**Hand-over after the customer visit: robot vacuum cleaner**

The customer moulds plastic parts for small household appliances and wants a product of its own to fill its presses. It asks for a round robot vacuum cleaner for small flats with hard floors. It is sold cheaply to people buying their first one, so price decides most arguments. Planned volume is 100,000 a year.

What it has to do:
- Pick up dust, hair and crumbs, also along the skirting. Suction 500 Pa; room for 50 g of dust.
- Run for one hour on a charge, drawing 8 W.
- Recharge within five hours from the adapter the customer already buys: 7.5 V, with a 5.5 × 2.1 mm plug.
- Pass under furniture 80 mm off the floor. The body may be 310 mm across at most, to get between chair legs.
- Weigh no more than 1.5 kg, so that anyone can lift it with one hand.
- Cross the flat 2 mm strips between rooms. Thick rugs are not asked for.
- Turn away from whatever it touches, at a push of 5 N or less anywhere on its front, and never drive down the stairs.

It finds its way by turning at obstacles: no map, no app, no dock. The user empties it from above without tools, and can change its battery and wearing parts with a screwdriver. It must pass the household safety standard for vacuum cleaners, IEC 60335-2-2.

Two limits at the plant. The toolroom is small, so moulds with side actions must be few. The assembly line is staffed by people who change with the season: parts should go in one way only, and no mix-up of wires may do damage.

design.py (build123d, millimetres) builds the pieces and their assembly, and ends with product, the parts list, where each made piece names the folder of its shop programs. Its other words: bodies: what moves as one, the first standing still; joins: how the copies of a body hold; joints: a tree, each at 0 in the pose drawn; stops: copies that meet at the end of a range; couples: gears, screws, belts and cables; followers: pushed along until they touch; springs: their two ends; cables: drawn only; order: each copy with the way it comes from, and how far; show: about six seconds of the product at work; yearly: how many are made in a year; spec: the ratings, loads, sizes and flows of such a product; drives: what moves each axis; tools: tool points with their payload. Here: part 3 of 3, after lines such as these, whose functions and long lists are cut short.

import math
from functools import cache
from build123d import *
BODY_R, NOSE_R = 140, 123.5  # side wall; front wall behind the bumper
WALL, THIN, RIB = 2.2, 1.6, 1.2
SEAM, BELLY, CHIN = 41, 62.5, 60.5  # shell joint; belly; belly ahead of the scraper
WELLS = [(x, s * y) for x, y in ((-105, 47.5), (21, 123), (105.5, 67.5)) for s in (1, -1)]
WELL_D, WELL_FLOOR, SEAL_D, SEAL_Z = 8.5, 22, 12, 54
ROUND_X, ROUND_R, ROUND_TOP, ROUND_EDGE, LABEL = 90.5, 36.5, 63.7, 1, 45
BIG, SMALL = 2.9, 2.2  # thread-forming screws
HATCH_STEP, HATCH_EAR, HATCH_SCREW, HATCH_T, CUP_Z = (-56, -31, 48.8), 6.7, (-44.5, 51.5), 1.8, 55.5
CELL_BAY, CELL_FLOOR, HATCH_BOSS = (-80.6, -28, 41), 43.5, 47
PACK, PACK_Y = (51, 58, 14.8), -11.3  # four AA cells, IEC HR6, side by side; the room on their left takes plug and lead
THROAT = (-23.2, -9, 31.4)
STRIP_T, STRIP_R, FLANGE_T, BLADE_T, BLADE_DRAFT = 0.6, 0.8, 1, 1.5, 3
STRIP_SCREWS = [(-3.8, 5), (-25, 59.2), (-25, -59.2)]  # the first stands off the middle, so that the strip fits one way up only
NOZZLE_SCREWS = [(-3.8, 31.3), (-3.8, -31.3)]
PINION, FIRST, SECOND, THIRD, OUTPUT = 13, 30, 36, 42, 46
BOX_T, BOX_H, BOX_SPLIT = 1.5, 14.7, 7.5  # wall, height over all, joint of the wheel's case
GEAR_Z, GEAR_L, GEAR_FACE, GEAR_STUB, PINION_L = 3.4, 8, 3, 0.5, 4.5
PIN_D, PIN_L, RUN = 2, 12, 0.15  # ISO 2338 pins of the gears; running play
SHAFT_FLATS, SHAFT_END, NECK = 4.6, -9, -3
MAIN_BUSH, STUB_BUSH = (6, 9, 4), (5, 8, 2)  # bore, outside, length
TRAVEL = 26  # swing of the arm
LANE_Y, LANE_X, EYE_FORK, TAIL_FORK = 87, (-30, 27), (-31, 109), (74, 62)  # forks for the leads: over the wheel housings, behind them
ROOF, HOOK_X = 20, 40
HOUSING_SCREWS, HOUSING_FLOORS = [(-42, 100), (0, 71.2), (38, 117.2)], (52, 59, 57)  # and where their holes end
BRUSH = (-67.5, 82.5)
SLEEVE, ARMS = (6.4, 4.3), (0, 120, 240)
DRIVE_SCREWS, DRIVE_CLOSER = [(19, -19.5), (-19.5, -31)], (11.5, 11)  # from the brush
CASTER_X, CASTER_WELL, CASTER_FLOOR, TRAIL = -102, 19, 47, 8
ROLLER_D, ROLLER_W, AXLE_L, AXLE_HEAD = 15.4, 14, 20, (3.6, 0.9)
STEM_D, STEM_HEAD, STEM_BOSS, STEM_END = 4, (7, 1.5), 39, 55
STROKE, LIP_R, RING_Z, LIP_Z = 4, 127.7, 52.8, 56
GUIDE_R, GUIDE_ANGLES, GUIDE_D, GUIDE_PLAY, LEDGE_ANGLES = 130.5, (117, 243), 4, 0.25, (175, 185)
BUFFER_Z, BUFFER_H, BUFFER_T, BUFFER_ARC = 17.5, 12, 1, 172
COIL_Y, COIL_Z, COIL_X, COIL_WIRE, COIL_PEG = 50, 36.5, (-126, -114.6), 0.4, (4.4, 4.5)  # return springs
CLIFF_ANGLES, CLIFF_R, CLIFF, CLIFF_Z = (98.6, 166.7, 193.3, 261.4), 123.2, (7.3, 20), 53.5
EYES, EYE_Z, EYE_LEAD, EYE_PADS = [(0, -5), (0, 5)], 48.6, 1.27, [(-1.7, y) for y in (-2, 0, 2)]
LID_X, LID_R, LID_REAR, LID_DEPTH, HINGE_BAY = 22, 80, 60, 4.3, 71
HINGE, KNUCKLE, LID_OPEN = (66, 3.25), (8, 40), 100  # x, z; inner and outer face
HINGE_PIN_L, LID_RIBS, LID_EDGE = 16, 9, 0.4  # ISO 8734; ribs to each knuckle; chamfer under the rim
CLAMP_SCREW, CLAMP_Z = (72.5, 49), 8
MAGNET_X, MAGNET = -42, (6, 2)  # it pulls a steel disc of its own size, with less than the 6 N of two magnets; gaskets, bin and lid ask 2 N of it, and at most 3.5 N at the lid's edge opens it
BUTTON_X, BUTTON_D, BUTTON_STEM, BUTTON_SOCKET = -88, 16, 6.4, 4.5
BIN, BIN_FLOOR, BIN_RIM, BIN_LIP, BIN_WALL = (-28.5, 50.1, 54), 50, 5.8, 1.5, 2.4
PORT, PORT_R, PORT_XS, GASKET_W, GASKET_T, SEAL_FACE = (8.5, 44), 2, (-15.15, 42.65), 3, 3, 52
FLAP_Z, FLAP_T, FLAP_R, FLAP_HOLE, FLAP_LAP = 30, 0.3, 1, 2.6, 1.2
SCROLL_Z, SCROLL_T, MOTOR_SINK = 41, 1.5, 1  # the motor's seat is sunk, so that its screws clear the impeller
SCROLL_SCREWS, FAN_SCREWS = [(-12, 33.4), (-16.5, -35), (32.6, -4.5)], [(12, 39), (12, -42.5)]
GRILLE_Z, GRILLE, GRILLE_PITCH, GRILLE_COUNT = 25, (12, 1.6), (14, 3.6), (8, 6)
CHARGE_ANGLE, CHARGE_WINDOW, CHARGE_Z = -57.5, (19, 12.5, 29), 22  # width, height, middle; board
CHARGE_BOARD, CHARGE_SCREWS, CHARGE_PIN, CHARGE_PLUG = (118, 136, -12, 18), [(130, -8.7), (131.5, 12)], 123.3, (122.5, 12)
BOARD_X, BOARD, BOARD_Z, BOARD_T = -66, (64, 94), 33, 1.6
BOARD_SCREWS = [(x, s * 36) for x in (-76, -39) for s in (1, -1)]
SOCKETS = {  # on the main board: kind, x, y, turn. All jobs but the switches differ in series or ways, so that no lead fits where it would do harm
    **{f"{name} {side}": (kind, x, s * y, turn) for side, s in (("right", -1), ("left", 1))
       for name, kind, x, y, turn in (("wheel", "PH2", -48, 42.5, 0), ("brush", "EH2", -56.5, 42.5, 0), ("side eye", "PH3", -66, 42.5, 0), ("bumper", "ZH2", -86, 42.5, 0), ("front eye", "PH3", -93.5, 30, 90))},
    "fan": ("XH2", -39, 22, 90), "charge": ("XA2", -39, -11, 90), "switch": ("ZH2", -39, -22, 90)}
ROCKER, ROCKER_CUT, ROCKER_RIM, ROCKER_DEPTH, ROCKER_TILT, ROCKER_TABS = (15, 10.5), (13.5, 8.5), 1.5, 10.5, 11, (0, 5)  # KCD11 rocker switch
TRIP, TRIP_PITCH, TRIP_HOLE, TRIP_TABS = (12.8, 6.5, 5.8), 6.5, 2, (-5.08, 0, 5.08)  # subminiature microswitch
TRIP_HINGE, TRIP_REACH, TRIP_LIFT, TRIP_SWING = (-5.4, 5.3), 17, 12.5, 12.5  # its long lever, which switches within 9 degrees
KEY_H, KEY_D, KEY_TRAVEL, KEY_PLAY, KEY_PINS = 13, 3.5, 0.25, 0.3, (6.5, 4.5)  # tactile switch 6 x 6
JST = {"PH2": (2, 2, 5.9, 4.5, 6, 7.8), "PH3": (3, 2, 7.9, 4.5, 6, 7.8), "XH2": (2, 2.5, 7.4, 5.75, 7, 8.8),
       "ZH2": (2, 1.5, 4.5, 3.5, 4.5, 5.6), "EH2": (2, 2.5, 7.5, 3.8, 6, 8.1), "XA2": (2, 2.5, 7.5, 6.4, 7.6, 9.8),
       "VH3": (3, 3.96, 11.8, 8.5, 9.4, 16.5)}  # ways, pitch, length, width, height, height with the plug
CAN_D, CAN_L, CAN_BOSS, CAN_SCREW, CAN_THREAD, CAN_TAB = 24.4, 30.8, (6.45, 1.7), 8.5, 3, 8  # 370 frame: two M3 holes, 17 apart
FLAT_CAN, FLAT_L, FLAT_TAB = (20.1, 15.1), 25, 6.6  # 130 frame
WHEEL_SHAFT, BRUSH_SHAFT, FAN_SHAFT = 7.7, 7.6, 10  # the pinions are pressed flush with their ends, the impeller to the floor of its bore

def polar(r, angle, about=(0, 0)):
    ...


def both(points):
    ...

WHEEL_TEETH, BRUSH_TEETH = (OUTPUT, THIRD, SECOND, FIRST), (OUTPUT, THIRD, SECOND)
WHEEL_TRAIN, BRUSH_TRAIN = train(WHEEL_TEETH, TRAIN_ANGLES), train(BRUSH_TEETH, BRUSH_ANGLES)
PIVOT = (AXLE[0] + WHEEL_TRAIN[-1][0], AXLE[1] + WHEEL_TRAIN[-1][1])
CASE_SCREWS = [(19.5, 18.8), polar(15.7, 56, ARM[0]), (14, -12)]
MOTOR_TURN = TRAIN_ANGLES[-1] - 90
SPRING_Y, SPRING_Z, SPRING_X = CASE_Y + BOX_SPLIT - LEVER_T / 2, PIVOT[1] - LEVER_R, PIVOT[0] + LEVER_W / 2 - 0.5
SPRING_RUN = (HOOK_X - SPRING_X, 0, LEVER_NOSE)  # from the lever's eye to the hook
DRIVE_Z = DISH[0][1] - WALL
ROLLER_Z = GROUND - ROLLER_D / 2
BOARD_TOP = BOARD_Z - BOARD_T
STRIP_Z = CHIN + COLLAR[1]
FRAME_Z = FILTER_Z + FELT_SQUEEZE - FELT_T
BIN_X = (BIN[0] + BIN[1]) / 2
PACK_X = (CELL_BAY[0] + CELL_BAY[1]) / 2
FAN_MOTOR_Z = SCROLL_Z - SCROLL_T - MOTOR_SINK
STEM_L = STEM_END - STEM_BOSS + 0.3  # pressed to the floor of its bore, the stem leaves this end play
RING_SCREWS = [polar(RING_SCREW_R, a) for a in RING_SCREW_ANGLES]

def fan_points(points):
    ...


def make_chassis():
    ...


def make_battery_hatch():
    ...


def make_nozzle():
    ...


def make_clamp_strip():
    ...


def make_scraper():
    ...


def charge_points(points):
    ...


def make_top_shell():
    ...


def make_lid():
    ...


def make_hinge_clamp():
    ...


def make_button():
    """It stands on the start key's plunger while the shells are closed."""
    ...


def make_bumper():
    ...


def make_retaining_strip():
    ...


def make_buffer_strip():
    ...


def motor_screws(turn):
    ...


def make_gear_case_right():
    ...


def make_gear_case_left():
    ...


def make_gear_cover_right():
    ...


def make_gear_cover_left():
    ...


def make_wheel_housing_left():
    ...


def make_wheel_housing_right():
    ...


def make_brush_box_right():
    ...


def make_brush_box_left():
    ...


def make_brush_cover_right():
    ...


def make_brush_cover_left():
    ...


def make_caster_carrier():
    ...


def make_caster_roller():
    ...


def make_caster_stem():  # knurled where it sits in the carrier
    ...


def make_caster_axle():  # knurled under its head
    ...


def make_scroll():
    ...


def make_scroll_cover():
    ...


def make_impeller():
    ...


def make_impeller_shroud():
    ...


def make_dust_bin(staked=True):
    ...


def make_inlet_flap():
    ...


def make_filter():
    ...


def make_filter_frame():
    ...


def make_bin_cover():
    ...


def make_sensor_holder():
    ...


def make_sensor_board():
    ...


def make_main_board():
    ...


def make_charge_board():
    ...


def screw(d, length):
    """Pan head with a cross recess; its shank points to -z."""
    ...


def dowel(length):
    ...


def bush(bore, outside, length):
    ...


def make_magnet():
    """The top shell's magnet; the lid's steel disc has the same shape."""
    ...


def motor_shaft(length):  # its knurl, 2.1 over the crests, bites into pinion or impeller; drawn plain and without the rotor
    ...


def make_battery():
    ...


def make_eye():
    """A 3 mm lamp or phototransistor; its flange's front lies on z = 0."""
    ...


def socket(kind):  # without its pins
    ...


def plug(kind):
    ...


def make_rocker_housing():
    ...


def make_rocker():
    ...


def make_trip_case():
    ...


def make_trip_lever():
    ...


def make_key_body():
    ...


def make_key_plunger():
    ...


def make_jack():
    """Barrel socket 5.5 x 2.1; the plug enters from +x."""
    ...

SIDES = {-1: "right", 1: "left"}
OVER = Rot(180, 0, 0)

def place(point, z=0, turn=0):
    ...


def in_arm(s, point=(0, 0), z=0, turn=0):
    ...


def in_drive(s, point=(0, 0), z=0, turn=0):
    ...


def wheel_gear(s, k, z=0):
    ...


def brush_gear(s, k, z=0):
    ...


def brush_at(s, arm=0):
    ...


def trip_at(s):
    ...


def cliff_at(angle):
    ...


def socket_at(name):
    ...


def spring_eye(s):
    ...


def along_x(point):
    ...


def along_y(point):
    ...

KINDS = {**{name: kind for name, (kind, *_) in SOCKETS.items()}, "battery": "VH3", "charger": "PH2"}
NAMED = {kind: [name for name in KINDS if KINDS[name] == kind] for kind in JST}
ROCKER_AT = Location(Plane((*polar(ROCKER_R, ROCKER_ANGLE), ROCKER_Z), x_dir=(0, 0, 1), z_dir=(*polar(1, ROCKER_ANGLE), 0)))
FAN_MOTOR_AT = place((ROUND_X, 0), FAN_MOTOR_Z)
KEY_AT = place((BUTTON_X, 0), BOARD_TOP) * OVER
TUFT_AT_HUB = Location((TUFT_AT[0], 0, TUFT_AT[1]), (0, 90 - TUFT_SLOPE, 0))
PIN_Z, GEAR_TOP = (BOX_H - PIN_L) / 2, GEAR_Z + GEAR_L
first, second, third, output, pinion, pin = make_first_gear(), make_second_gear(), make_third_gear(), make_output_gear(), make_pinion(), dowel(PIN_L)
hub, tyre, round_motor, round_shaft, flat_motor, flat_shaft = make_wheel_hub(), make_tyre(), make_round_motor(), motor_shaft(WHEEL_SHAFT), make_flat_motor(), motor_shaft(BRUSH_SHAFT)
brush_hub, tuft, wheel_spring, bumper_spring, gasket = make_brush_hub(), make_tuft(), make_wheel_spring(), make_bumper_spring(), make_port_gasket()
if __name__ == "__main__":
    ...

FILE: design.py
    holder, sensor_board, eye, trip_case, trip_lever = make_sensor_holder(), make_sensor_board(), make_eye(), make_trip_case(), make_trip_lever()
    clamp, magnet, long_pin, main_bush, stub_bush = make_hinge_clamp(), make_magnet(), dowel(HINGE_PIN_L), bush(*MAIN_BUSH), bush(*STUB_BUSH)
    sockets, plugs = {kind: socket(kind) for kind in JST}, {kind: plug(kind) for kind in JST}
    big_short, big, big_long, metric = screw(BIG, 8), screw(BIG, 9.5), screw(BIG, 22), screw(CAN_THREAD, 4)
    small_short, small, small_long = screw(SMALL, 6.5), screw(SMALL, 8), screw(SMALL, 9.5)
    assembly = Compound(children=[
        Location() * make_chassis(),  # Chassis-1
        Location() * make_top_shell(),  # Top shell-1
        Location() * make_lid(),  # Lid-1
        place((BUTTON_X, 0)) * make_button(),  # Button-1
        *[place(p) * clamp for p in both([CLAMP_SCREW])],  # Hinge clamp
        *[along_y((HINGE[0], s * KNUCKLE[1] - HINGE_PIN_L / 2, HINGE[1])) * long_pin for s in SIDES],  # Hinge pin
        place((MAGNET_X, 0), LID_DEPTH) * magnet,  # Magnet-1
        place((MAGNET_X, 0), LID_DEPTH - MAGNET[1]) * magnet,  # Lid disc-1
        Location() * make_bumper(),  # Bumper-1
        Location() * make_retaining_strip(),  # Retaining strip-1
        place((0, 0), BUFFER_Z) * make_buffer_strip(),  # Buffer strip-1
        *[along_x((COIL_X[0], s * COIL_Y, COIL_Z)) * bumper_spring for s in SIDES],  # Bumper spring
        *[trip_at(s) * trip_case for s in SIDES],  # Bumper switch
        *[trip_at(s) * trip_lever for s in SIDES],  # Bumper switch lever
        Location() * make_battery_hatch(),  # Battery hatch-1
        place((PACK_X, PACK_Y), CELL_FLOOR) * make_battery(),  # Battery pack-1
        Location() * make_nozzle(),  # Nozzle-1
        Location() * make_scraper(),  # Scraper-1
        place((0, 0), STRIP_Z) * make_clamp_strip(),  # Clamp strip-1
        in_arm(-1) * make_gear_case_right(),  # Gear case right-1
        in_arm(1) * make_gear_case_left(),  # Gear case left-1
        in_arm(-1) * make_gear_cover_right(),  # Gear cover right-1
        in_arm(1) * make_gear_cover_left(),  # Gear cover left-1
        Location() * make_wheel_housing_right(),  # Wheel housing right-1
        Location() * make_wheel_housing_left(),  # Wheel housing left-1
        *[in_arm(s, turn=MOTOR_TURN) * round_motor for s in SIDES],  # Wheel motor
        *[wheel_gear(s, 4) * round_shaft for s in SIDES],  # Wheel motor shaft
        *[spot * pinion for spot in [wheel_gear(s, 4, GEAR_Z - 0.2) for s in SIDES] + [brush_gear(s, 3, GEAR_TOP + 0.2) * OVER for s in SIDES]],  # Pinion
        *[wheel_gear(s, 3, GEAR_Z) * first for s in SIDES],  # First gear
        *[gear(s, 2, GEAR_TOP) * OVER * second for gear in (wheel_gear, brush_gear) for s in SIDES],  # Second gear
        *[gear(s, 1, GEAR_Z) * third for gear in (wheel_gear, brush_gear) for s in SIDES],  # Third gear
        *[gear(s, 0) * output for gear in (wheel_gear, brush_gear) for s in SIDES],  # Output gear
        *[gear(s, 0, GEAR_Z - 0.1) * OVER * main_bush for gear in (wheel_gear, brush_gear) for s in SIDES],  # Output bush
        *[gear(s, 0, GEAR_TOP + 0.1) * stub_bush for gear in (wheel_gear, brush_gear) for s in SIDES],  # Stub bush
        *[gear(s, k, PIN_Z) * pin for gear, count in ((wheel_gear, 3), (brush_gear, 2)) for s in SIDES for k in range(1, count + 1)],  # Gear pin
        *[wheel_gear(s, 0) * hub for s in SIDES],  # Wheel hub
        *[wheel_gear(s, 0) * tyre for s in SIDES],  # Tyre
        *[Location(Plane(Vector(spring_eye(s)), z_dir=SPRING_RUN)) * wheel_spring for s in SIDES],  # Wheel spring
        in_drive(-1) * make_brush_box_right(),  # Brush box right-1
        in_drive(1) * make_brush_box_left(),  # Brush box left-1
        in_drive(-1) * make_brush_cover_right(),  # Brush cover right-1
        in_drive(1) * make_brush_cover_left(),  # Brush cover left-1
        *[in_drive(s, BRUSH_TRAIN[3], BOX_H) * OVER * flat_motor for s in SIDES],  # Brush motor
        *[brush_gear(s, 3, BOX_H) * OVER * flat_shaft for s in SIDES],  # Brush motor shaft
        *[brush_at(s) * brush_hub for s in SIDES],  # Brush hub
        *[brush_at(s, arm) * TUFT_AT_HUB * tuft for s in SIDES for arm in ARMS],  # Tuft
        place((CASTER_X, 0)) * make_caster_carrier(),  # Caster carrier-1
        along_y((CASTER_X + TRAIL, 0, ROLLER_Z)) * make_caster_roller(),  # Caster roller-1
        along_y((CASTER_X + TRAIL, -AXLE_L / 2 - 0.1, ROLLER_Z)) * make_caster_axle(),  # Caster axle-1
        place((CASTER_X, 0), STEM_END - STEM_L) * make_caster_stem(),  # Caster stem-1
        place((ROUND_X, 0)) * make_scroll(),  # Scroll-1
        place((ROUND_X, 0)) * make_scroll_cover(),  # Scroll cover-1
        place((ROUND_X, 0)) * make_impeller(),  # Impeller-1
        place((ROUND_X, 0)) * make_impeller_shroud(),  # Impeller shroud-1
        FAN_MOTOR_AT * round_motor,  # Fan motor-1
        FAN_MOTOR_AT * motor_shaft(FAN_SHAFT),  # Fan motor shaft-1
        Location() * make_dust_bin(),  # Dust bin-1
        Location() * make_bin_cover(),  # Bin cover-1
        Location() * make_filter_frame(),  # Filter frame-1
        place((0, 0), FRAME_Z) * make_filter(),  # Filter-1
        place((0, 0), FLAP_Z - FLAP_T) * make_inlet_flap(),  # Inlet flap-1
        *[place((x, 0), BIN_FLOOR) * gasket for x in PORT_XS],  # Port gasket
        *[cliff_at(a) * holder for a in CLIFF_ANGLES],  # Sensor holder
        *[cliff_at(a) * place((0, 0), SEAM) * sensor_board for a in CLIFF_ANGLES],  # Sensor board
        *[cliff_at(a) * place(EYES[0], EYE_Z) * eye for a in CLIFF_ANGLES],  # Infrared emitter
        *[cliff_at(a) * place(EYES[1], EYE_Z) * eye for a in CLIFF_ANGLES],  # Phototransistor
        place((BOARD_X, 0), BOARD_Z) * OVER * make_main_board(),  # Main board-1
        KEY_AT * make_key_body(),  # Start key-1
        KEY_AT * make_key_plunger(),  # Start key plunger-1
        place((0, 0), CHARGE_Z, CHARGE_ANGLE) * make_charge_board(),  # Charge board-1
        place(polar(CHARGE_PIN, CHARGE_ANGLE), CHARGE_Z + BOARD_T, CHARGE_ANGLE) * make_jack(),  # Charge socket-1
        ROCKER_AT * make_rocker_housing(),  # Main switch-1
        ROCKER_AT * make_rocker(),  # Main switch rocker-1
        *[socket_at(name) * sockets["PH2"] for name in NAMED["PH2"]],  # Socket PH2
        *[socket_at(name) * sockets["PH3"] for name in NAMED["PH3"]],  # Socket PH3
        *[socket_at(name) * sockets["XH2"] for name in NAMED["XH2"]],  # Socket XH2
        *[socket_at(name) * sockets["ZH2"] for name in NAMED["ZH2"]],  # Socket ZH2
        *[socket_at(name) * sockets["EH2"] for name in NAMED["EH2"]],  # Socket EH2
        socket_at("charge") * sockets["XA2"],  # Socket XA2-1
        socket_at("battery") * sockets["VH3"],  # Socket VH3-1
        *[socket_at(name) * plugs["PH2"] for name in NAMED["PH2"]],  # Plug PH2
        *[socket_at(name) * plugs["PH3"] for name in NAMED["PH3"]],  # Plug PH3
        *[socket_at(name) * plugs["XH2"] for name in NAMED["XH2"]],  # Plug XH2
        *[socket_at(name) * plugs["ZH2"] for name in NAMED["ZH2"]],  # Plug ZH2
        *[socket_at(name) * plugs["EH2"] for name in NAMED["EH2"]],  # Plug EH2
        socket_at("charge") * plugs["XA2"],  # Plug XA2-1
        socket_at("battery") * plugs["VH3"],  # Plug VH3-1
        *[place(p, WELL_FLOOR) * big for p in WELLS],  # Shell screw
        *[place(p, CUP_Z + 1.5) * big for p in both([HATCH_SCREW])],  # Hatch screw
        *[place(p, PIVOT[1] - WALL) * OVER * big for p in both(HOUSING_SCREWS)],  # Housing screw
        *[in_drive(s, p, BOX_H) * big_long for s in SIDES for p in DRIVE_SCREWS],  # Drive screw
        *[place(p, SEAL_FACE) * OVER * big_short for p in fan_points(FAN_SCREWS)],  # Blower screw
        *[place(p, SCROLL_Z - SCROLL_T) * OVER * small_short for p in fan_points(SCROLL_SCREWS)],  # Scroll screw
        *[in_arm(s, p, BOX_SPLIT + BOX_T) * small_short for s in SIDES for p in CASE_SCREWS],  # Case screw
        *[in_drive(s, DRIVE_CLOSER, BOX_H) * small_short for s in SIDES],  # Cover screw
        *[place(p, BOARD_TOP) * OVER * small_short for p in BOARD_SCREWS],  # Board screw
        *[place(p, CHARGE_Z + BOARD_T) * small_short for p in charge_points(CHARGE_SCREWS)],  # Charge screw
        *[place(p, CLAMP_Z + THIN) * small_short for p in both([CLAMP_SCREW])],  # Clamp screw
        *[place(p, STRIP_Z + STRIP_T) * small for p in STRIP_SCREWS],  # Strip screw

        *[place(p, STRIP_Z + STRIP_T) * small_long for p in NOZZLE_SCREWS],  # Nozzle screw
        *[place(p, SEAM + THIN) * small for p in RING_SCREWS],  # Bumper screw
        *[gear(s, 0, SHAFT_END - 1.5) * OVER * small for gear in (wheel_gear, brush_gear) for s in SIDES],  # Hub screw
        *[spot * metric for spot in [in_arm(s, p, BOX_T) for s in SIDES for p in motor_screws(MOTOR_TURN)] + [place(p, SCROLL_Z - MOTOR_SINK) for p in fan_points(motor_screws(0))]],  # Motor screw
    ])


# ---- The product
def copies(name, *numbers):
    return [f"{name}-{n}" for n in numbers]


def upto(name, count):
    return copies(name, *range(1, count + 1))


def spot_of(location, point=(0, 0, 0)):
    return [round(v, 3) for v in (location * Pos(*point)).position]


def way_of(location, way=(0, 0, 1)):
    return [round(b - a, 3) for a, b in zip(spot_of(location), spot_of(location, way))]


def made(material, finish, *names, **more):
    return {name: {"folder": name.lower().replace(" ", "_"), "material": material, "finish": finish, **more} for name in names}


def bought(what, *names, **more):
    return {name: {"bought": what, **more} for name in names}


def unit(what, material, **parts):
    return {name.replace("_", " "): {"bought": what, "material": material, "finish": finish, "grams": grams} for name, (finish, grams) in parts.items()}


def hinge(name, on, location, **more):
    return {"name": name, "type": "hinge", "on": on, "moves": name, "at": spot_of(location), "axis": way_of(location), **more}


def put(names, way=None, travel=30, **more):
    return {"put": names if isinstance(names, list) else [names], **({"from": list(way), "travel": travel} if way else {}), **more}


def connector(name, part):
    return f"{part} {KINDS[name]}-{NAMED[KINDS[name]].index(name) + 1}"


def pins(name):
    """Where the wires leave a plug, and which way."""
    ways, pitch, *_, mated = JST[KINDS[name]]
    return [(spot_of(socket_at(name), ((k - (ways - 1) / 2) * pitch, 0, mated)), way_of(socket_at(name))) for k in range(ways)]


def lead(name, via, ends, d=1.1, body="frame", colours=("red", "black", "yellow")):
    """The wires from a plug, side by side through the points of via and straight through the forks, each to its terminal."""
    wires = []
    for k, ((start, out), (end, way)) in enumerate(zip(pins(name), ends)):
        aside = (k - (len(ends) - 1) / 2) * (d + 0.1)
        points = [Vector(start), *[Vector(p) + Vector(aside * (p[:2] not in FORKS), 0, aside) for p in via], Vector(end)]
        middle = [["frame", list(b), [1, 0, 0] if p[:2] in FORKS else list(((c - b).normalized() + (b - a).normalized()).normalized())] for p, a, b, c in zip(via, points, points[1:], points[2:])]
        wires.append({"d": d, "finish": f"{colours[k]} plastic", "through": [["frame", start, out], *middle, [body, list(end), list(way)]]})
    return wires


def lane(s, tier=0):
    """The way from the main board to the tail: over a wheel housing, clear of the bin's bay, through three forks."""
    points = [(-40, 34, 15), (-41, 60, 15.5), (-39, 80, 16), (LANE_X[0], LANE_Y, 16), (0, LANE_Y, 13.5), (LANE_X[1], LANE_Y, 9.3), (48, LANE_Y, 12), (62, 85, 16), (66, 76, 33), (67, 65, 46), (*TAIL_FORK, 49.6)]
    return [(x, s * y, z - 2.4 * tier) for x, y, z in points]


def eye_ends(angle):
    return [(spot_of(cliff_at(angle), (*pad, SEAM)), (0, 0, 1)) for pad in EYE_PADS]


FORKS = both([(x, LANE_Y) for x in LANE_X] + [EYE_FORK, TAIL_FORK])
IN, OUT = (0, 0, -1), (0, 0, 1)  # from the lid's side; from the floor's side
WHITE, GREY, BLACK = "#f4f4f4 plastic", "#a9a9a9 plastic", "#141414 plastic"
CAN_THREADS = [{"male": False, "d": CAN_THREAD, "pitch": 0.5, "from": [x, 0, 0], "to": [x, 0, -3.5]} for x in (-CAN_SCREW, CAN_SCREW)]
pieces = {
    **made("ABS", WHITE, "Chassis", "Top shell", "Lid", "Bumper", "Retaining strip", "Battery hatch"),
    **made("ABS", GREY, "Gear case right", "Gear case left", "Gear cover right", "Gear cover left", "Wheel hub", "Wheel housing right", "Wheel housing left", "Hinge clamp", "Filter frame"),
    **made("ABS", BLACK, "Brush box right", "Brush box left", "Brush cover right", "Brush cover left", "Sensor holder", "Scroll", "Scroll cover", "Impeller", "Impeller shroud"),
    **made("ABS", "#c07a14 plastic", "Nozzle", "Dust bin"),
    **made("ABS", "clear", "Bin cover"),
    **made("PC", "clear", "Button"),
    **made("PP", "#e8e8e8 plastic", "Brush hub"),
    **made("acetal (POM)", "#f0ece0 plastic", "Pinion", "First gear", "Third gear"),
    **made("PA6", "#e2d9b8 plastic", "Second gear", "Output gear"),
    **made("acetal (POM)", BLACK, "Caster carrier", "Caster roller"),
    **made("rubber NR", "black rubber", "Tyre", "Scraper"),
    **made("rubber EPDM", "#b4b4b4 rubber", "Buffer strip"),
    **made("silicone", "#d8d8d8 rubber", "Inlet flap"),  # 30 Pa of suction lifts its edge 7 mm; drawn shut, with no joint
    **made("foam", "#303030 foam", "Port gasket"),  # soft polyether, 5 kPa when squeezed from 3 to 2 mm
    **made("felt", "white felt", "Filter"),
    **made("stainless steel 304", "stainless steel", "Clamp strip", "Wheel spring", "Bumper spring"),
    **made("cold-heading steel C10C", "zinc steel", "Caster stem", "Caster axle"),
    **made("FR4", "#1c6b3a plastic", "Main board", "Sensor board"),
    **made("FR4", "#14708a plastic", "Charge board"),
    **bought("nylon 6 bristle tuft, 0.2 mm filament, 67 mm", "Tuft", material="PA6", finish="#ecebe6 plastic", grams=0.5),
    **unit("brushed DC motor 370, 4.8 V, 8500 rpm, 1.5 mN m, stall 1.6 A, knurled shaft, with varistor", "steel", Wheel_motor=("zinc steel", 51), Wheel_motor_shaft=("steel", 0.3)),
    **unit("brushed DC motor 370, 4.8 V, 14000 rpm, 2.5 mN m, 4.5 W, stall 3 A, knurled shaft, with varistor", "steel", Fan_motor=("zinc steel", 51), Fan_motor_shaft=("steel", 0.3)),
    **unit("brushed DC motor 130, 4.8 V, 7000 rpm, 0.9 mN m, stall 0.7 A, knurled shaft, with varistor", "steel", Brush_motor=("zinc steel", 16.6), Brush_motor_shaft=("steel", 0.3)),
    **unit("NiMH battery pack 4 x AA, 4.8 V 1800 mAh, with 10k thermistor, 70 C cut-out and resettable fuse", "steel", Battery_pack=("#2f8f46 plastic", 118)),
    **unit("subminiature microswitch with 17 mm lever, 13 x 6, 0.25 N, 1 A, solder", "pbt", Bumper_switch=(BLACK, 0.5), Bumper_switch_lever=("stainless steel", 0.1)),
    **unit("rectangular rocker switch 15 x 10.5, cut-out 13.5 x 8.5, 1-pole, 3 A", "pa66", Main_switch=(BLACK, 1.4), Main_switch_rocker=(BLACK, 0.5)),
    **unit("tactile switch 6 x 6 x 13, through-hole, 1.6 N", "pa6", Start_key=(BLACK, 0.25), Start_key_plunger=(GREY, 0.14)),
    **unit("DC-005 power jack, 2.1 mm pin, through-hole, 2.5 A", "pbt", Charge_socket=(BLACK, 1.6)),
    **unit("infrared LED 3 mm, 940 nm, 50 deg wide, 100 mA", "epoxy", Infrared_emitter=("#c8ccd4 plastic", 0.1)),
    **unit("phototransistor 3 mm, 940 nm, 50 deg wide", "epoxy", Phototransistor=("#9aa0a8 plastic", 0.1)),
    **{f"{part} {kind}": {"bought": f"JST {kind[:2]} {what}, {kind[2]} ways, {amps} A", "material": "pa66", "finish": "#f0ece0 plastic", "grams": grams}
       for part, what in (("Socket", "board socket"), ("Plug", "crimp plug")) for kind, amps, grams in (("PH2", 2, 0.2), ("PH3", 2, 0.2), ("XH2", 3, 0.2), ("ZH2", 1, 0.1), ("EH2", 3, 0.2), ("XA2", 3, 0.3), ("VH3", 10, 1))},
    **unit("oil-retaining plain bearing, bronze, 6 x 9 x 4", "sintered bronze", Output_bush=("bronze", 1)),
    **unit("oil-retaining plain bearing, bronze, 5 x 8 x 2", "sintered bronze", Stub_bush=("bronze", 0.4)),
    **bought(f"ISO2338 2x{PIN_L}", "Gear pin"),
    **bought(f"hardened dowel pin 2 m6 x {HINGE_PIN_L}, steel, ISO 8734", "Hinge pin", material="hardened steel, 60 HRC", finish="ground steel", grams=0.39),
    **bought(f"MAGNET {MAGNET[0]}x{MAGNET[1]}", "Magnet"),
    **bought(f"low-carbon steel disc {MAGNET[0]} x {MAGNET[1]}, zinc-plated", "Lid disc", material="steel", finish="zinc steel", grams=0.44),
    **bought("TAPPING 2.9x9.5", "Shell screw", "Hatch screw", "Housing screw"),
    **bought("TAPPING 2.9x22", "Drive screw"),
    **bought("TAPPING 2.9x8", "Blower screw"),
    **bought("TAPPING 2.2x6.5", "Scroll screw", "Case screw", "Cover screw", "Board screw", "Charge screw", "Clamp screw"),
    **bought("TAPPING 2.2x8", "Strip screw", "Bumper screw", "Hub screw"),
    **bought("TAPPING 2.2x9.5", "Nozzle screw", finish="brass"),
    **bought("ISO7045 M3x4", "Motor screw"),  # with a nylon locking patch
}
pieces["Wheel motor"]["threads"] = pieces["Fan motor"]["threads"] = CAN_THREADS

bodies = {
    "frame": ["Chassis-1"],
    "lid": ["Lid-1", "Lid disc-1", *upto("Hinge pin", 2)],
    "bin": ["Dust bin-1", "Bin cover-1", "Filter frame-1", "Filter-1", "Inlet flap-1", *upto("Port gasket", 2)],
    "button": ["Button-1"], "key": ["Start key plunger-1"], "rocker": ["Main switch rocker-1"],
    "bumper": ["Bumper-1", "Retaining strip-1", "Buffer strip-1", *upto("Bumper screw", 5)],
    "caster": ["Caster carrier-1", "Caster stem-1", "Caster axle-1"], "roller": ["Caster roller-1"],
    "impeller": ["Impeller-1", "Impeller shroud-1", "Fan motor shaft-1"],
}
joints = [
    hinge("lid", "frame", along_y((HINGE[0], 0, HINGE[1])), axis=[0, -1, 0], range=[0, LID_OPEN], lifted=True, holds_by=["Magnet-1", "Lid disc-1"]),
    {"name": "bin", "type": "slide", "on": "frame", "moves": "bin", "at": [BIN_X, 0, FLAP_Z], "axis": IN, "range": [0, BIN_FLOOR + 5], "comes_out": True, "lifted": True, "after": {"lid": LID_OPEN},
     "holds_by": ["Bin cover-1", "Lid-1"]},
    {"name": "button", "type": "slide", "on": "frame", "moves": "button", "at": [BUTTON_X, 0, 3], "axis": OUT, "range": [0, KEY_PLAY + KEY_TRAVEL]},
    {"name": "key", "type": "slide", "on": "frame", "moves": "key", "at": spot_of(KEY_AT, (0, 0, 3)), "axis": OUT, "range": [0, KEY_TRAVEL]},
    hinge("rocker", "frame", ROCKER_AT * along_y((0, 0, ROCKER_RIM / 2)), range=[0, 2 * ROCKER_TILT], holds_by=["Main switch rocker-1", "Main switch-1"]),
    {"name": "bumper", "type": "slide", "on": "frame", "moves": "bumper", "at": [polar(GUIDE_R, GUIDE_ANGLES[0])[0], 0, SEAM + 1], "axis": [1, 0, 0], "range": [0, STROKE]},
    hinge("caster", "frame", place((CASTER_X, 0), CASTER_FLOOR)),
    hinge("roller", "caster", along_y((CASTER_X + TRAIL, 0, ROLLER_Z))),
    hinge("impeller", "frame", FAN_MOTOR_AT),
]
joins = [
    ["Magnet-1", "Top shell-1", "glue"], ["Lid disc-1", "Lid-1", "glue"], ["Buffer strip-1", "Bumper-1", "glue"],
    ["Hinge pin-1", "Lid-1", "press"], ["Hinge pin-2", "Lid-1", "press"],  # a light fit: the hole's floor and the clamp's lug keep each pin in
    ["Caster stem-1", "Caster carrier-1", "press"], ["Caster axle-1", "Caster carrier-1", "press"],
    ["Impeller-1", "Fan motor shaft-1", "press"], ["Impeller shroud-1", "Impeller-1", "weld"],  # ultrasonic; the ridges that melt are not drawn
    ["Bin cover-1", "Dust bin-1", "snap"], ["Dust bin-1", "Inlet flap-1", "stake"],
    ["Filter-1", "Filter frame-1", "glue"],  # heat-bonded
    *[[gasket_copy, "Dust bin-1", "glue"] for gasket_copy in upto("Port gasket", 2)],
    ["Main switch-1", "Top shell-1", "snap"], ["Start key-1", "Main board-1", "solder"], ["Charge socket-1", "Charge board-1", "solder"],
    *[[f"{part}-{n}", f"Sensor board-{n}", "solder"] for part in ("Infrared emitter", "Phototransistor") for n in range(1, 5)],
    *[[connector(name, "Socket"), "Charge board-1" if name == "charger" else "Main board-1", "solder"] for name in KINDS],
    *[[connector(name, "Plug"), connector(name, "Socket"), "press"] for name in KINDS],  # held by their contacts and a detent, and pulled by hand
]
stops = [{"joint": "lid", "at": at_end, "between": ["Lid-1", "Top shell-1"]} for at_end in (0, LID_OPEN)]
stops += [{"joint": "bumper", "at": at_end, "between": ["Retaining strip-1", "Chassis-1"]} for at_end in (0, STROKE)]
stops += [{"joint": "button", "at": 0, "between": ["Button-1", "Top shell-1"]}]
followers = [{"joint": "key", "between": ["Start key plunger-1", "Button-1"], "toward": -1}]
drives = [{"joint": "impeller", "by": ["Fan motor-1", "Fan motor shaft-1"], "rated": 0.0025, "peak": 0.009, "speed": 72000}]
couples, springs, cables, modules, fitting, closing = [], [], [], [], [], []

for n, (s, side) in enumerate(SIDES.items(), 1):
    arm, wheel, brush, outboard, inboard = f"{side} arm", f"{side} wheel", f"{side} brush", (0, s, 0), (0, -s, 0)
    case, cover, housing, box, box_cover = (f"{name} {side}-1" for name in ("Gear case", "Gear cover", "Wheel housing", "Brush box", "Brush cover"))
    wheel_pins, brush_pins = copies("Gear pin", 3 * n - 2, 3 * n - 1, 3 * n), copies("Gear pin", 2 * n + 5, 2 * n + 6)
    case_screws, can_screws, tufts = copies("Case screw", 3 * n - 2, 3 * n - 1, 3 * n), copies("Motor screw", 2 * n - 1, 2 * n), copies("Tuft", 3 * n - 2, 3 * n - 1, 3 * n)
    bodies[arm] = [case, cover, f"Wheel motor-{n}", f"Output bush-{n}", f"Stub bush-{n}", *wheel_pins, *case_screws, *can_screws]
    joints.append(hinge(arm, "frame", in_arm(s), axis=[0, 1, 0], range=[0, TRAVEL]))
    stops += [{"joint": arm, "at": at_end, "between": [case, housing]} for at_end in (0, TRAVEL)]
    trains = ((wheel, arm, wheel_gear, WHEEL_TEETH, n, ("Third gear", "Second gear", "First gear", "Pinion"), "Wheel", [f"Wheel hub-{n}", f"Tyre-{n}"]),
              (brush, "frame", brush_gear, BRUSH_TEETH, n + 2, ("Third gear", "Second gear", "Pinion"), "Brush", [f"Brush hub-{n}", *tufts]))
    for name, on, gear_at, counts, m, gears, motor, carried in trains:
        driver, driving = name, f"Output gear-{m}"
        bodies[name] = [driving, f"Hub screw-{m}", *carried]
        axis = [0, 1, 0] if on == arm else list(OUT)
        joints.append(hinge(name, on, gear_at(s, 0), axis=axis))
        for k, (gear_name, count) in enumerate(zip(gears, counts), 1):
            follower = f"{name} {'rotor' if gear_name == 'Pinion' else gear_name.lower()}"
            bodies[follower] = [f"{gear_name}-{m}"] + [f"{motor} motor shaft-{n}"] * (gear_name == "Pinion")
            joints.append(hinge(follower, on, gear_at(s, k, BOX_SPLIT), axis=axis))
            couples.append({"follows": follower, "drive": driver, "ratio": -count / PINION, "between": [f"{gear_name}-{m}", driving]})
            driver, driving = follower, f"{gear_name}-{m}"
        joins.append([f"Pinion-{m}", f"{motor} motor shaft-{n}", "press"])
    # 73:1 and 0.65 of the motor's torque at the wheel; 31.7:1 and 0.73 at the brush
    drives += [{"joint": wheel, "by": [f"Wheel motor-{n}", f"Wheel motor shaft-{n}"], "rated": 0.07, "peak": 0.3, "speed": 615},
               {"joint": brush, "by": [f"Brush motor-{n}", f"Brush motor shaft-{n}"], "rated": 0.02, "peak": 0.08, "speed": 1000}]
    joins += [[bush_copy, seat, "press"] for m, *seats in ((n, case, cover), (n + 2, box, box_cover)) for bush_copy, seat in zip((f"Output bush-{m}", f"Stub bush-{m}"), seats)]  # each is shut in between its seat's floor and the gear
    joins.append([f"Tyre-{n}", f"Wheel hub-{n}", "press"])  # stretched on, and keyed by its lugs
    joins += [[f"Brush hub-{n}", t, "overmould"] for t in tufts]
    bodies[f"{side} trip"] = [f"Bumper switch lever-{n}"]
    joints.append(hinge(f"{side} trip", "frame", trip_at(s) * place(TRIP_HINGE, TRIP[2] / 2) * OVER, range=[0, TRIP_SWING]))
    followers.append({"joint": f"{side} trip", "between": [f"Bumper switch lever-{n}", "Retaining strip-1"], "toward": -1})
    springs += [{"copy": f"Wheel spring-{n}", "from": [arm, spring_eye(s)], "to": ["frame", [HOOK_X, s * SPRING_Y, SPRING_Z]]},
                {"copy": f"Bumper spring-{n}", "from": ["bumper", [COIL_X[0], s * COIL_Y, COIL_Z]], "to": ["frame", [COIL_X[1], s * COIL_Y, COIL_Z]]}]
    modules += [  # teeth and pins of each gear train get 0.3 g of a PAO grease for plastics before its cover goes on
        {"group": f"{side} rim", "steps": [put(f"Wheel hub-{n}"), put(f"Tyre-{n}", outboard)]},
        {"group": f"{side} cover", "steps": [put(cover), put(f"Stub bush-{n}", inboard)]},
        {"group": arm, "steps": [
            put(case), put(f"Output bush-{n}", outboard), put([f"Wheel motor-{n}", f"Wheel motor shaft-{n}"], inboard, 45), put(can_screws, outboard), put(f"Pinion-{n}", outboard), put(wheel_pins, outboard),
            put([f"First gear-{n}", f"Third gear-{n}"], outboard), put([f"Second gear-{n}", f"Output gear-{n}"], outboard), put(f"@{side} cover", outboard), put(case_screws, outboard),
            put(f"@{side} rim", inboard), put(f"Hub screw-{n}", inboard)]},
        {"group": f"{side} brush motor", "steps": [put(box_cover), put(f"Stub bush-{n + 2}", OUT), put([f"Brush motor-{n}", f"Brush motor shaft-{n}"], IN), put(f"Pinion-{n + 2}", OUT)]},
        {"group": f"{side} brush drive", "steps": [
            put(box), put(f"Output bush-{n + 2}", IN), put(brush_pins, IN), put(f"Third gear-{n + 2}", IN), put([f"Second gear-{n + 2}", f"Output gear-{n + 2}"], IN), put(f"@{side} brush motor", IN), put(f"Cover screw-{n}", IN)]},
        {"group": brush, "steps": [put(f"Brush hub-{n}"), *[put(t, way_of(brush_at(s, a) * TUFT_AT_HUB), 10) for t, a in zip(tufts, ARMS)]]},  # the tufts lie in the mould
    ]
    fitting += [put([f"Bumper switch-{n}", f"Bumper switch lever-{n}"], IN, 40), put(f"@{side} brush drive", IN, 60), put(copies("Drive screw", 2 * n - 1, 2 * n), IN, 50),
                put(f"@{arm}", IN, 80), put(housing, IN, 40), put(copies("Housing screw", 3 * n - 2, 3 * n - 1, 3 * n), IN, 45), put(f"Wheel spring-{n}", outboard)]
    closing += [put(f"@{brush}", OUT), put(f"Hub screw-{n + 2}", OUT)]
    on_side = lambda points: [(x, s * y, z) for x, y, z in points]
    side_eye, front_eye = (CLIFF_ANGLES[0], CLIFF_ANGLES[1]) if s > 0 else (CLIFF_ANGLES[3], CLIFF_ANGLES[2])
    cables += lead(f"wheel {side}", on_side([(-47, 50, 19), (-41, 59, 26), (-35, 61.5, 38)]),
                   sorted([(spot_of(in_arm(s, turn=MOTOR_TURN), (x, 0, -CAN_L - 2)), (1, 0, 0)) for x in (CAN_TAB, -CAN_TAB)], key=lambda e: -e[0][2]), body=arm)
    cables += lead(f"brush {side}", on_side([(-64, 45, 12), (-79, 50, 6.5)]),
                   [((BRUSH[0] + BRUSH_TRAIN[3][0] + x, s * (BRUSH[1] + BRUSH_TRAIN[3][1] - 1.1), DRIVE_Z - BOX_H - FLAT_L - 1.6), (0, s, 0)) for x in (-FLAT_TAB, FLAT_TAB)])
    cables += lead(f"side eye {side}", on_side([(-63, 53, 17), (-52, 80, 14), (-43, 103, 14.5), (*EYE_FORK, 15.8), (-22, 115, 17), (-19, 117, 27)]), eye_ends(side_eye), d=0.9)
    cables += lead(f"front eye {side}", on_side([(-102, 28, 15), (-113.5, 27, 25)]), eye_ends(front_eye), d=0.9)
    cables += lead(f"bumper {side}", on_side([(-92, 49, 13), (-100, 56.5, 22), (-99.7, 57, 33)]), [(spot_of(trip_at(s), (x, -4, TRIP[2] / 2 - s * 0.6)), OUT) for x in TRIP_TABS[:2]], d=0.9)

# Electrics. Rail VBAT: the pack, 4.8 V; 1.7 A running, 7.3 A with all five motors stalled. Lead "battery" (plus, thermistor, minus) -> 10 A plug -> 8 A fuse -> MOSFET.
# The main switch works that MOSFET's gate through lead "switch", and so cuts motors and logic. At 4.2 V the controller stops, and sleeps on 0.1 mA.
# Rail 3V3: regulator on the main board, 0.25 A, for the controller and the sensors.
# Rail CHARGE: 7.5 V adapter -> socket -> lead "charge" -> current source of 0.65 A -> pack. The pack's temperature ends the charge; behind it stand a timer and the pack's own cut-out.
# Wheel motors: one bridge each of a DRV8833, which brakes and limits them to 1.3 A; leads "wheel". Brush motors: one 12 A MOSFET for both, 1.4 A stalled; leads "brush".
# Fan motor: another, 3 A stalled; lead "fan". Each of these four drivers has its own shunt, by which the controller finds a jam and switches off within a second.
# Cliff sensors: leads "side eye" and "front eye" (ground, lamp, signal). The lamps are pulsed, and only the difference between lit and dark counts as floor: daylight that blinds a sensor reads as a drop.
# Bumper switches: two inputs; leads "bumper". Start key: on the board.
cables += lead("fan", [*lane(1), (84, 57, 44), (92, 40, 22), (90.5, 18, 8)], [((ROUND_X + x, 1.1, FAN_MOTOR_Z - CAN_L - 1.5), (0, -1, 0)) for x in (-CAN_TAB, CAN_TAB)], d=1.3)
# behind the last fork, the two leads to the top shell lie in a loop of slack
cables += lead("switch", [*lane(-1), (85, -57, 46), (92, -53, 32), (87, -57, 19), (77, -67, 21), (76, -78, 31)], [(spot_of(ROCKER_AT, (x, 0, -ROCKER_DEPTH - 6)), way_of(ROCKER_AT)) for x in ROCKER_TABS], d=0.9)
cables += lead("charge", [(-42, -20, 14), *lane(-1, 1), (82, -56, 42), (84, -48, 31), (76, -49, 21), (69, -62, 24), (69, -78, 37), (72, -89, 42)], [(p, IN) for p, _ in pins("charger")])
# the pack's lead is long enough to lift the pack out before the plug is pulled
cables += lead("battery", [(-62, 34, 55.5), (-71, 31, 53), (-66, 22.5, 52), (-51, 22.5, 53), (-42, 26, 52)],
               [((-37 + x, PACK_Y + PACK[1] / 2, CELL_FLOOR + PACK[2] / 2), (0, -1, 0)) for x in (-1.7, 0, 1.7)], d=1.6, colours=("red", "yellow", "black"))

order = [
    *modules,
    *[{"group": f"cliff sensor {n}", "steps": [put(f"Sensor board-{n}"), put([f"Infrared emitter-{n}", f"Phototransistor-{n}"], OUT, 15), put(f"Sensor holder-{n}", OUT, 15)]} for n in range(1, 5)],
    {"group": "impeller", "steps": [put("Impeller-1"), put("Impeller shroud-1", OUT, 10)]},
    {"group": "blower", "steps": [put("Scroll cover-1"), put(["Fan motor-1", "Fan motor shaft-1"], IN), put(copies("Motor screw", 5, 6), OUT), put("@impeller", OUT), put("Scroll-1", OUT), put(upto("Scroll screw", 3), IN)]},
    {"group": "caster", "steps": [put("Caster carrier-1"), put("Caster roller-1", OUT), put("Caster axle-1", (0, -1, 0))]},
    {"group": "main board", "steps": [put("Main board-1"), put(["Start key-1", "Start key plunger-1"], IN, 15), put([connector(name, "Socket") for name in SOCKETS], IN, 15), put(connector("battery", "Socket"), OUT, 15)]},
    {"group": "charge board", "steps": [put("Charge board-1"), put(["Charge socket-1", connector("charger", "Socket")], OUT, 15)]},
    {"group": "lid", "steps": [put("Lid-1"), put("Lid disc-1", OUT, 10)]},
    {"group": "top", "steps": [
        put("Top shell-1"), put("Magnet-1", IN, 15), put("@lid", IN), put("Hinge pin-1", path=[[0, -15, 0], [0, 0, 60]]), put("Hinge pin-2", path=[[0, 15, 0], [0, 0, 60]]),
        put(upto("Hinge clamp", 2), OUT, 55), put(upto("Clamp screw", 2), OUT, 55), put("@charge board", OUT, 35), put(upto("Charge screw", 2), OUT),
        put(connector("charger", "Plug"), OUT), put(["Main switch-1", "Main switch rocker-1"], way_of(ROCKER_AT), 25)]},
    {"group": "filter", "steps": [put("Filter frame-1"), put("Filter-1", OUT, 10)]},
    {"group": "bin", "steps": [put("Dust bin-1"), put(upto("Port gasket", 2), OUT, 10), put("Inlet flap-1", IN), put("@filter", IN), put("Bin cover-1", IN)]},
    {"group": "bumper", "steps": [put("Bumper-1"), put("Buffer strip-1", (-1, 0, 0))]},
    put("Chassis-1"),
    put("Nozzle-1", IN, 45), put("Scraper-1", OUT), put("Clamp strip-1", OUT), put(upto("Strip screw", 3) + upto("Nozzle screw", 2), OUT),
    put("@caster", OUT), put("Caster stem-1", IN, 40),
    *[put(f"@cliff sensor {n}", IN, 40) for n in range(1, 5)],
    *fitting,
    put("@blower", IN, 50), put(upto("Blower screw", 2), IN, 60),
    put("@main board", IN, 45), put(upto("Board screw", 4), IN, 40), put([connector(name, "Plug") for name in SOCKETS], IN),
    # the chassis lies open side up, so sensors, switches and button stay seated; the top shell stands beside it, on the slack of its two leads, until it is lowered
    put("Button-1", IN), put("@top", IN, 60), put(upto("Shell screw", 6), OUT, 60),
    # the bumper is pushed on from the front, along its springs, and held there while the strip's pins go into their slots
    put(upto("Bumper spring", 2), (-1, 0, 0), 20), put("@bumper", (-1, 0, 0), 150), put("Retaining strip-1", OUT), put(upto("Bumper screw", 5), OUT),
    put(connector("battery", "Plug"), OUT), put("Battery pack-1", OUT), put("Battery hatch-1", OUT), put(upto("Hatch screw", 2), OUT),
    put("@bin", IN, 60, aside={copy: [0, 0, -200] for copy in bodies["lid"]}),  # the lid is swung open, not lifted away
    *closing,
]


def sweep(seconds, turns, right, left, **more):
    return {"move": {"right wheel": right, "left wheel": left, "right brush": -360 * turns, "left brush": 360 * turns, "impeller": 1440 * turns, **more}, "seconds": seconds, "steady": True}


product = {
    "name": "Robot vacuum cleaner",
    "yearly": 100000,
    "pieces": pieces, "bodies": bodies, "joins": joins, "joints": joints, "stops": stops, "couples": couples, "followers": followers,
    "springs": springs, "drives": drives, "cables": cables, "order": order,
    "tools": [{"on": "Dust bin-1", "at": [BIN_X, 0, FLAP_Z], "payload_kg": 0.05}],
    "show": [
        {"move": {"rocker": 2 * ROCKER_TILT}, "seconds": 0.3},
        {"move": {"button": KEY_PLAY + KEY_TRAVEL}, "seconds": 0.1}, {"move": {"button": 0}, "seconds": 0.1},
        sweep(1.8, 2, 540, 540, roller=1800),
        sweep(0.3, 2.3, 560, 560, bumper=STROKE),
        sweep(0.7, 3, 380, 380, bumper=0, caster=180),
        sweep(1, 4, 110, 650, caster=270, roller=2700),
        sweep(1, 5, 410, 950, caster=360, **{"right arm": TRAVEL, "left arm": TRAVEL}),
        sweep(1, 6, 720, 1260, roller=3600, **{"right arm": 0, "left arm": 0}),
    ],
    "spec": {
        "grams": 1300,
        "volts": 4.8, "watts": 8, "run_hours": 1,
        "flows": [{"of": "air", "bar": 0.005, "in": [sum(THROAT[:2]) / 2, 0, CHIN - 1], "out": [BODY_R - 1.5, GRILLE_PITCH[0] / 2, GRILLE_Z + GRILLE_PITCH[1] / 2]}],  # suction, not pressure
    },
}
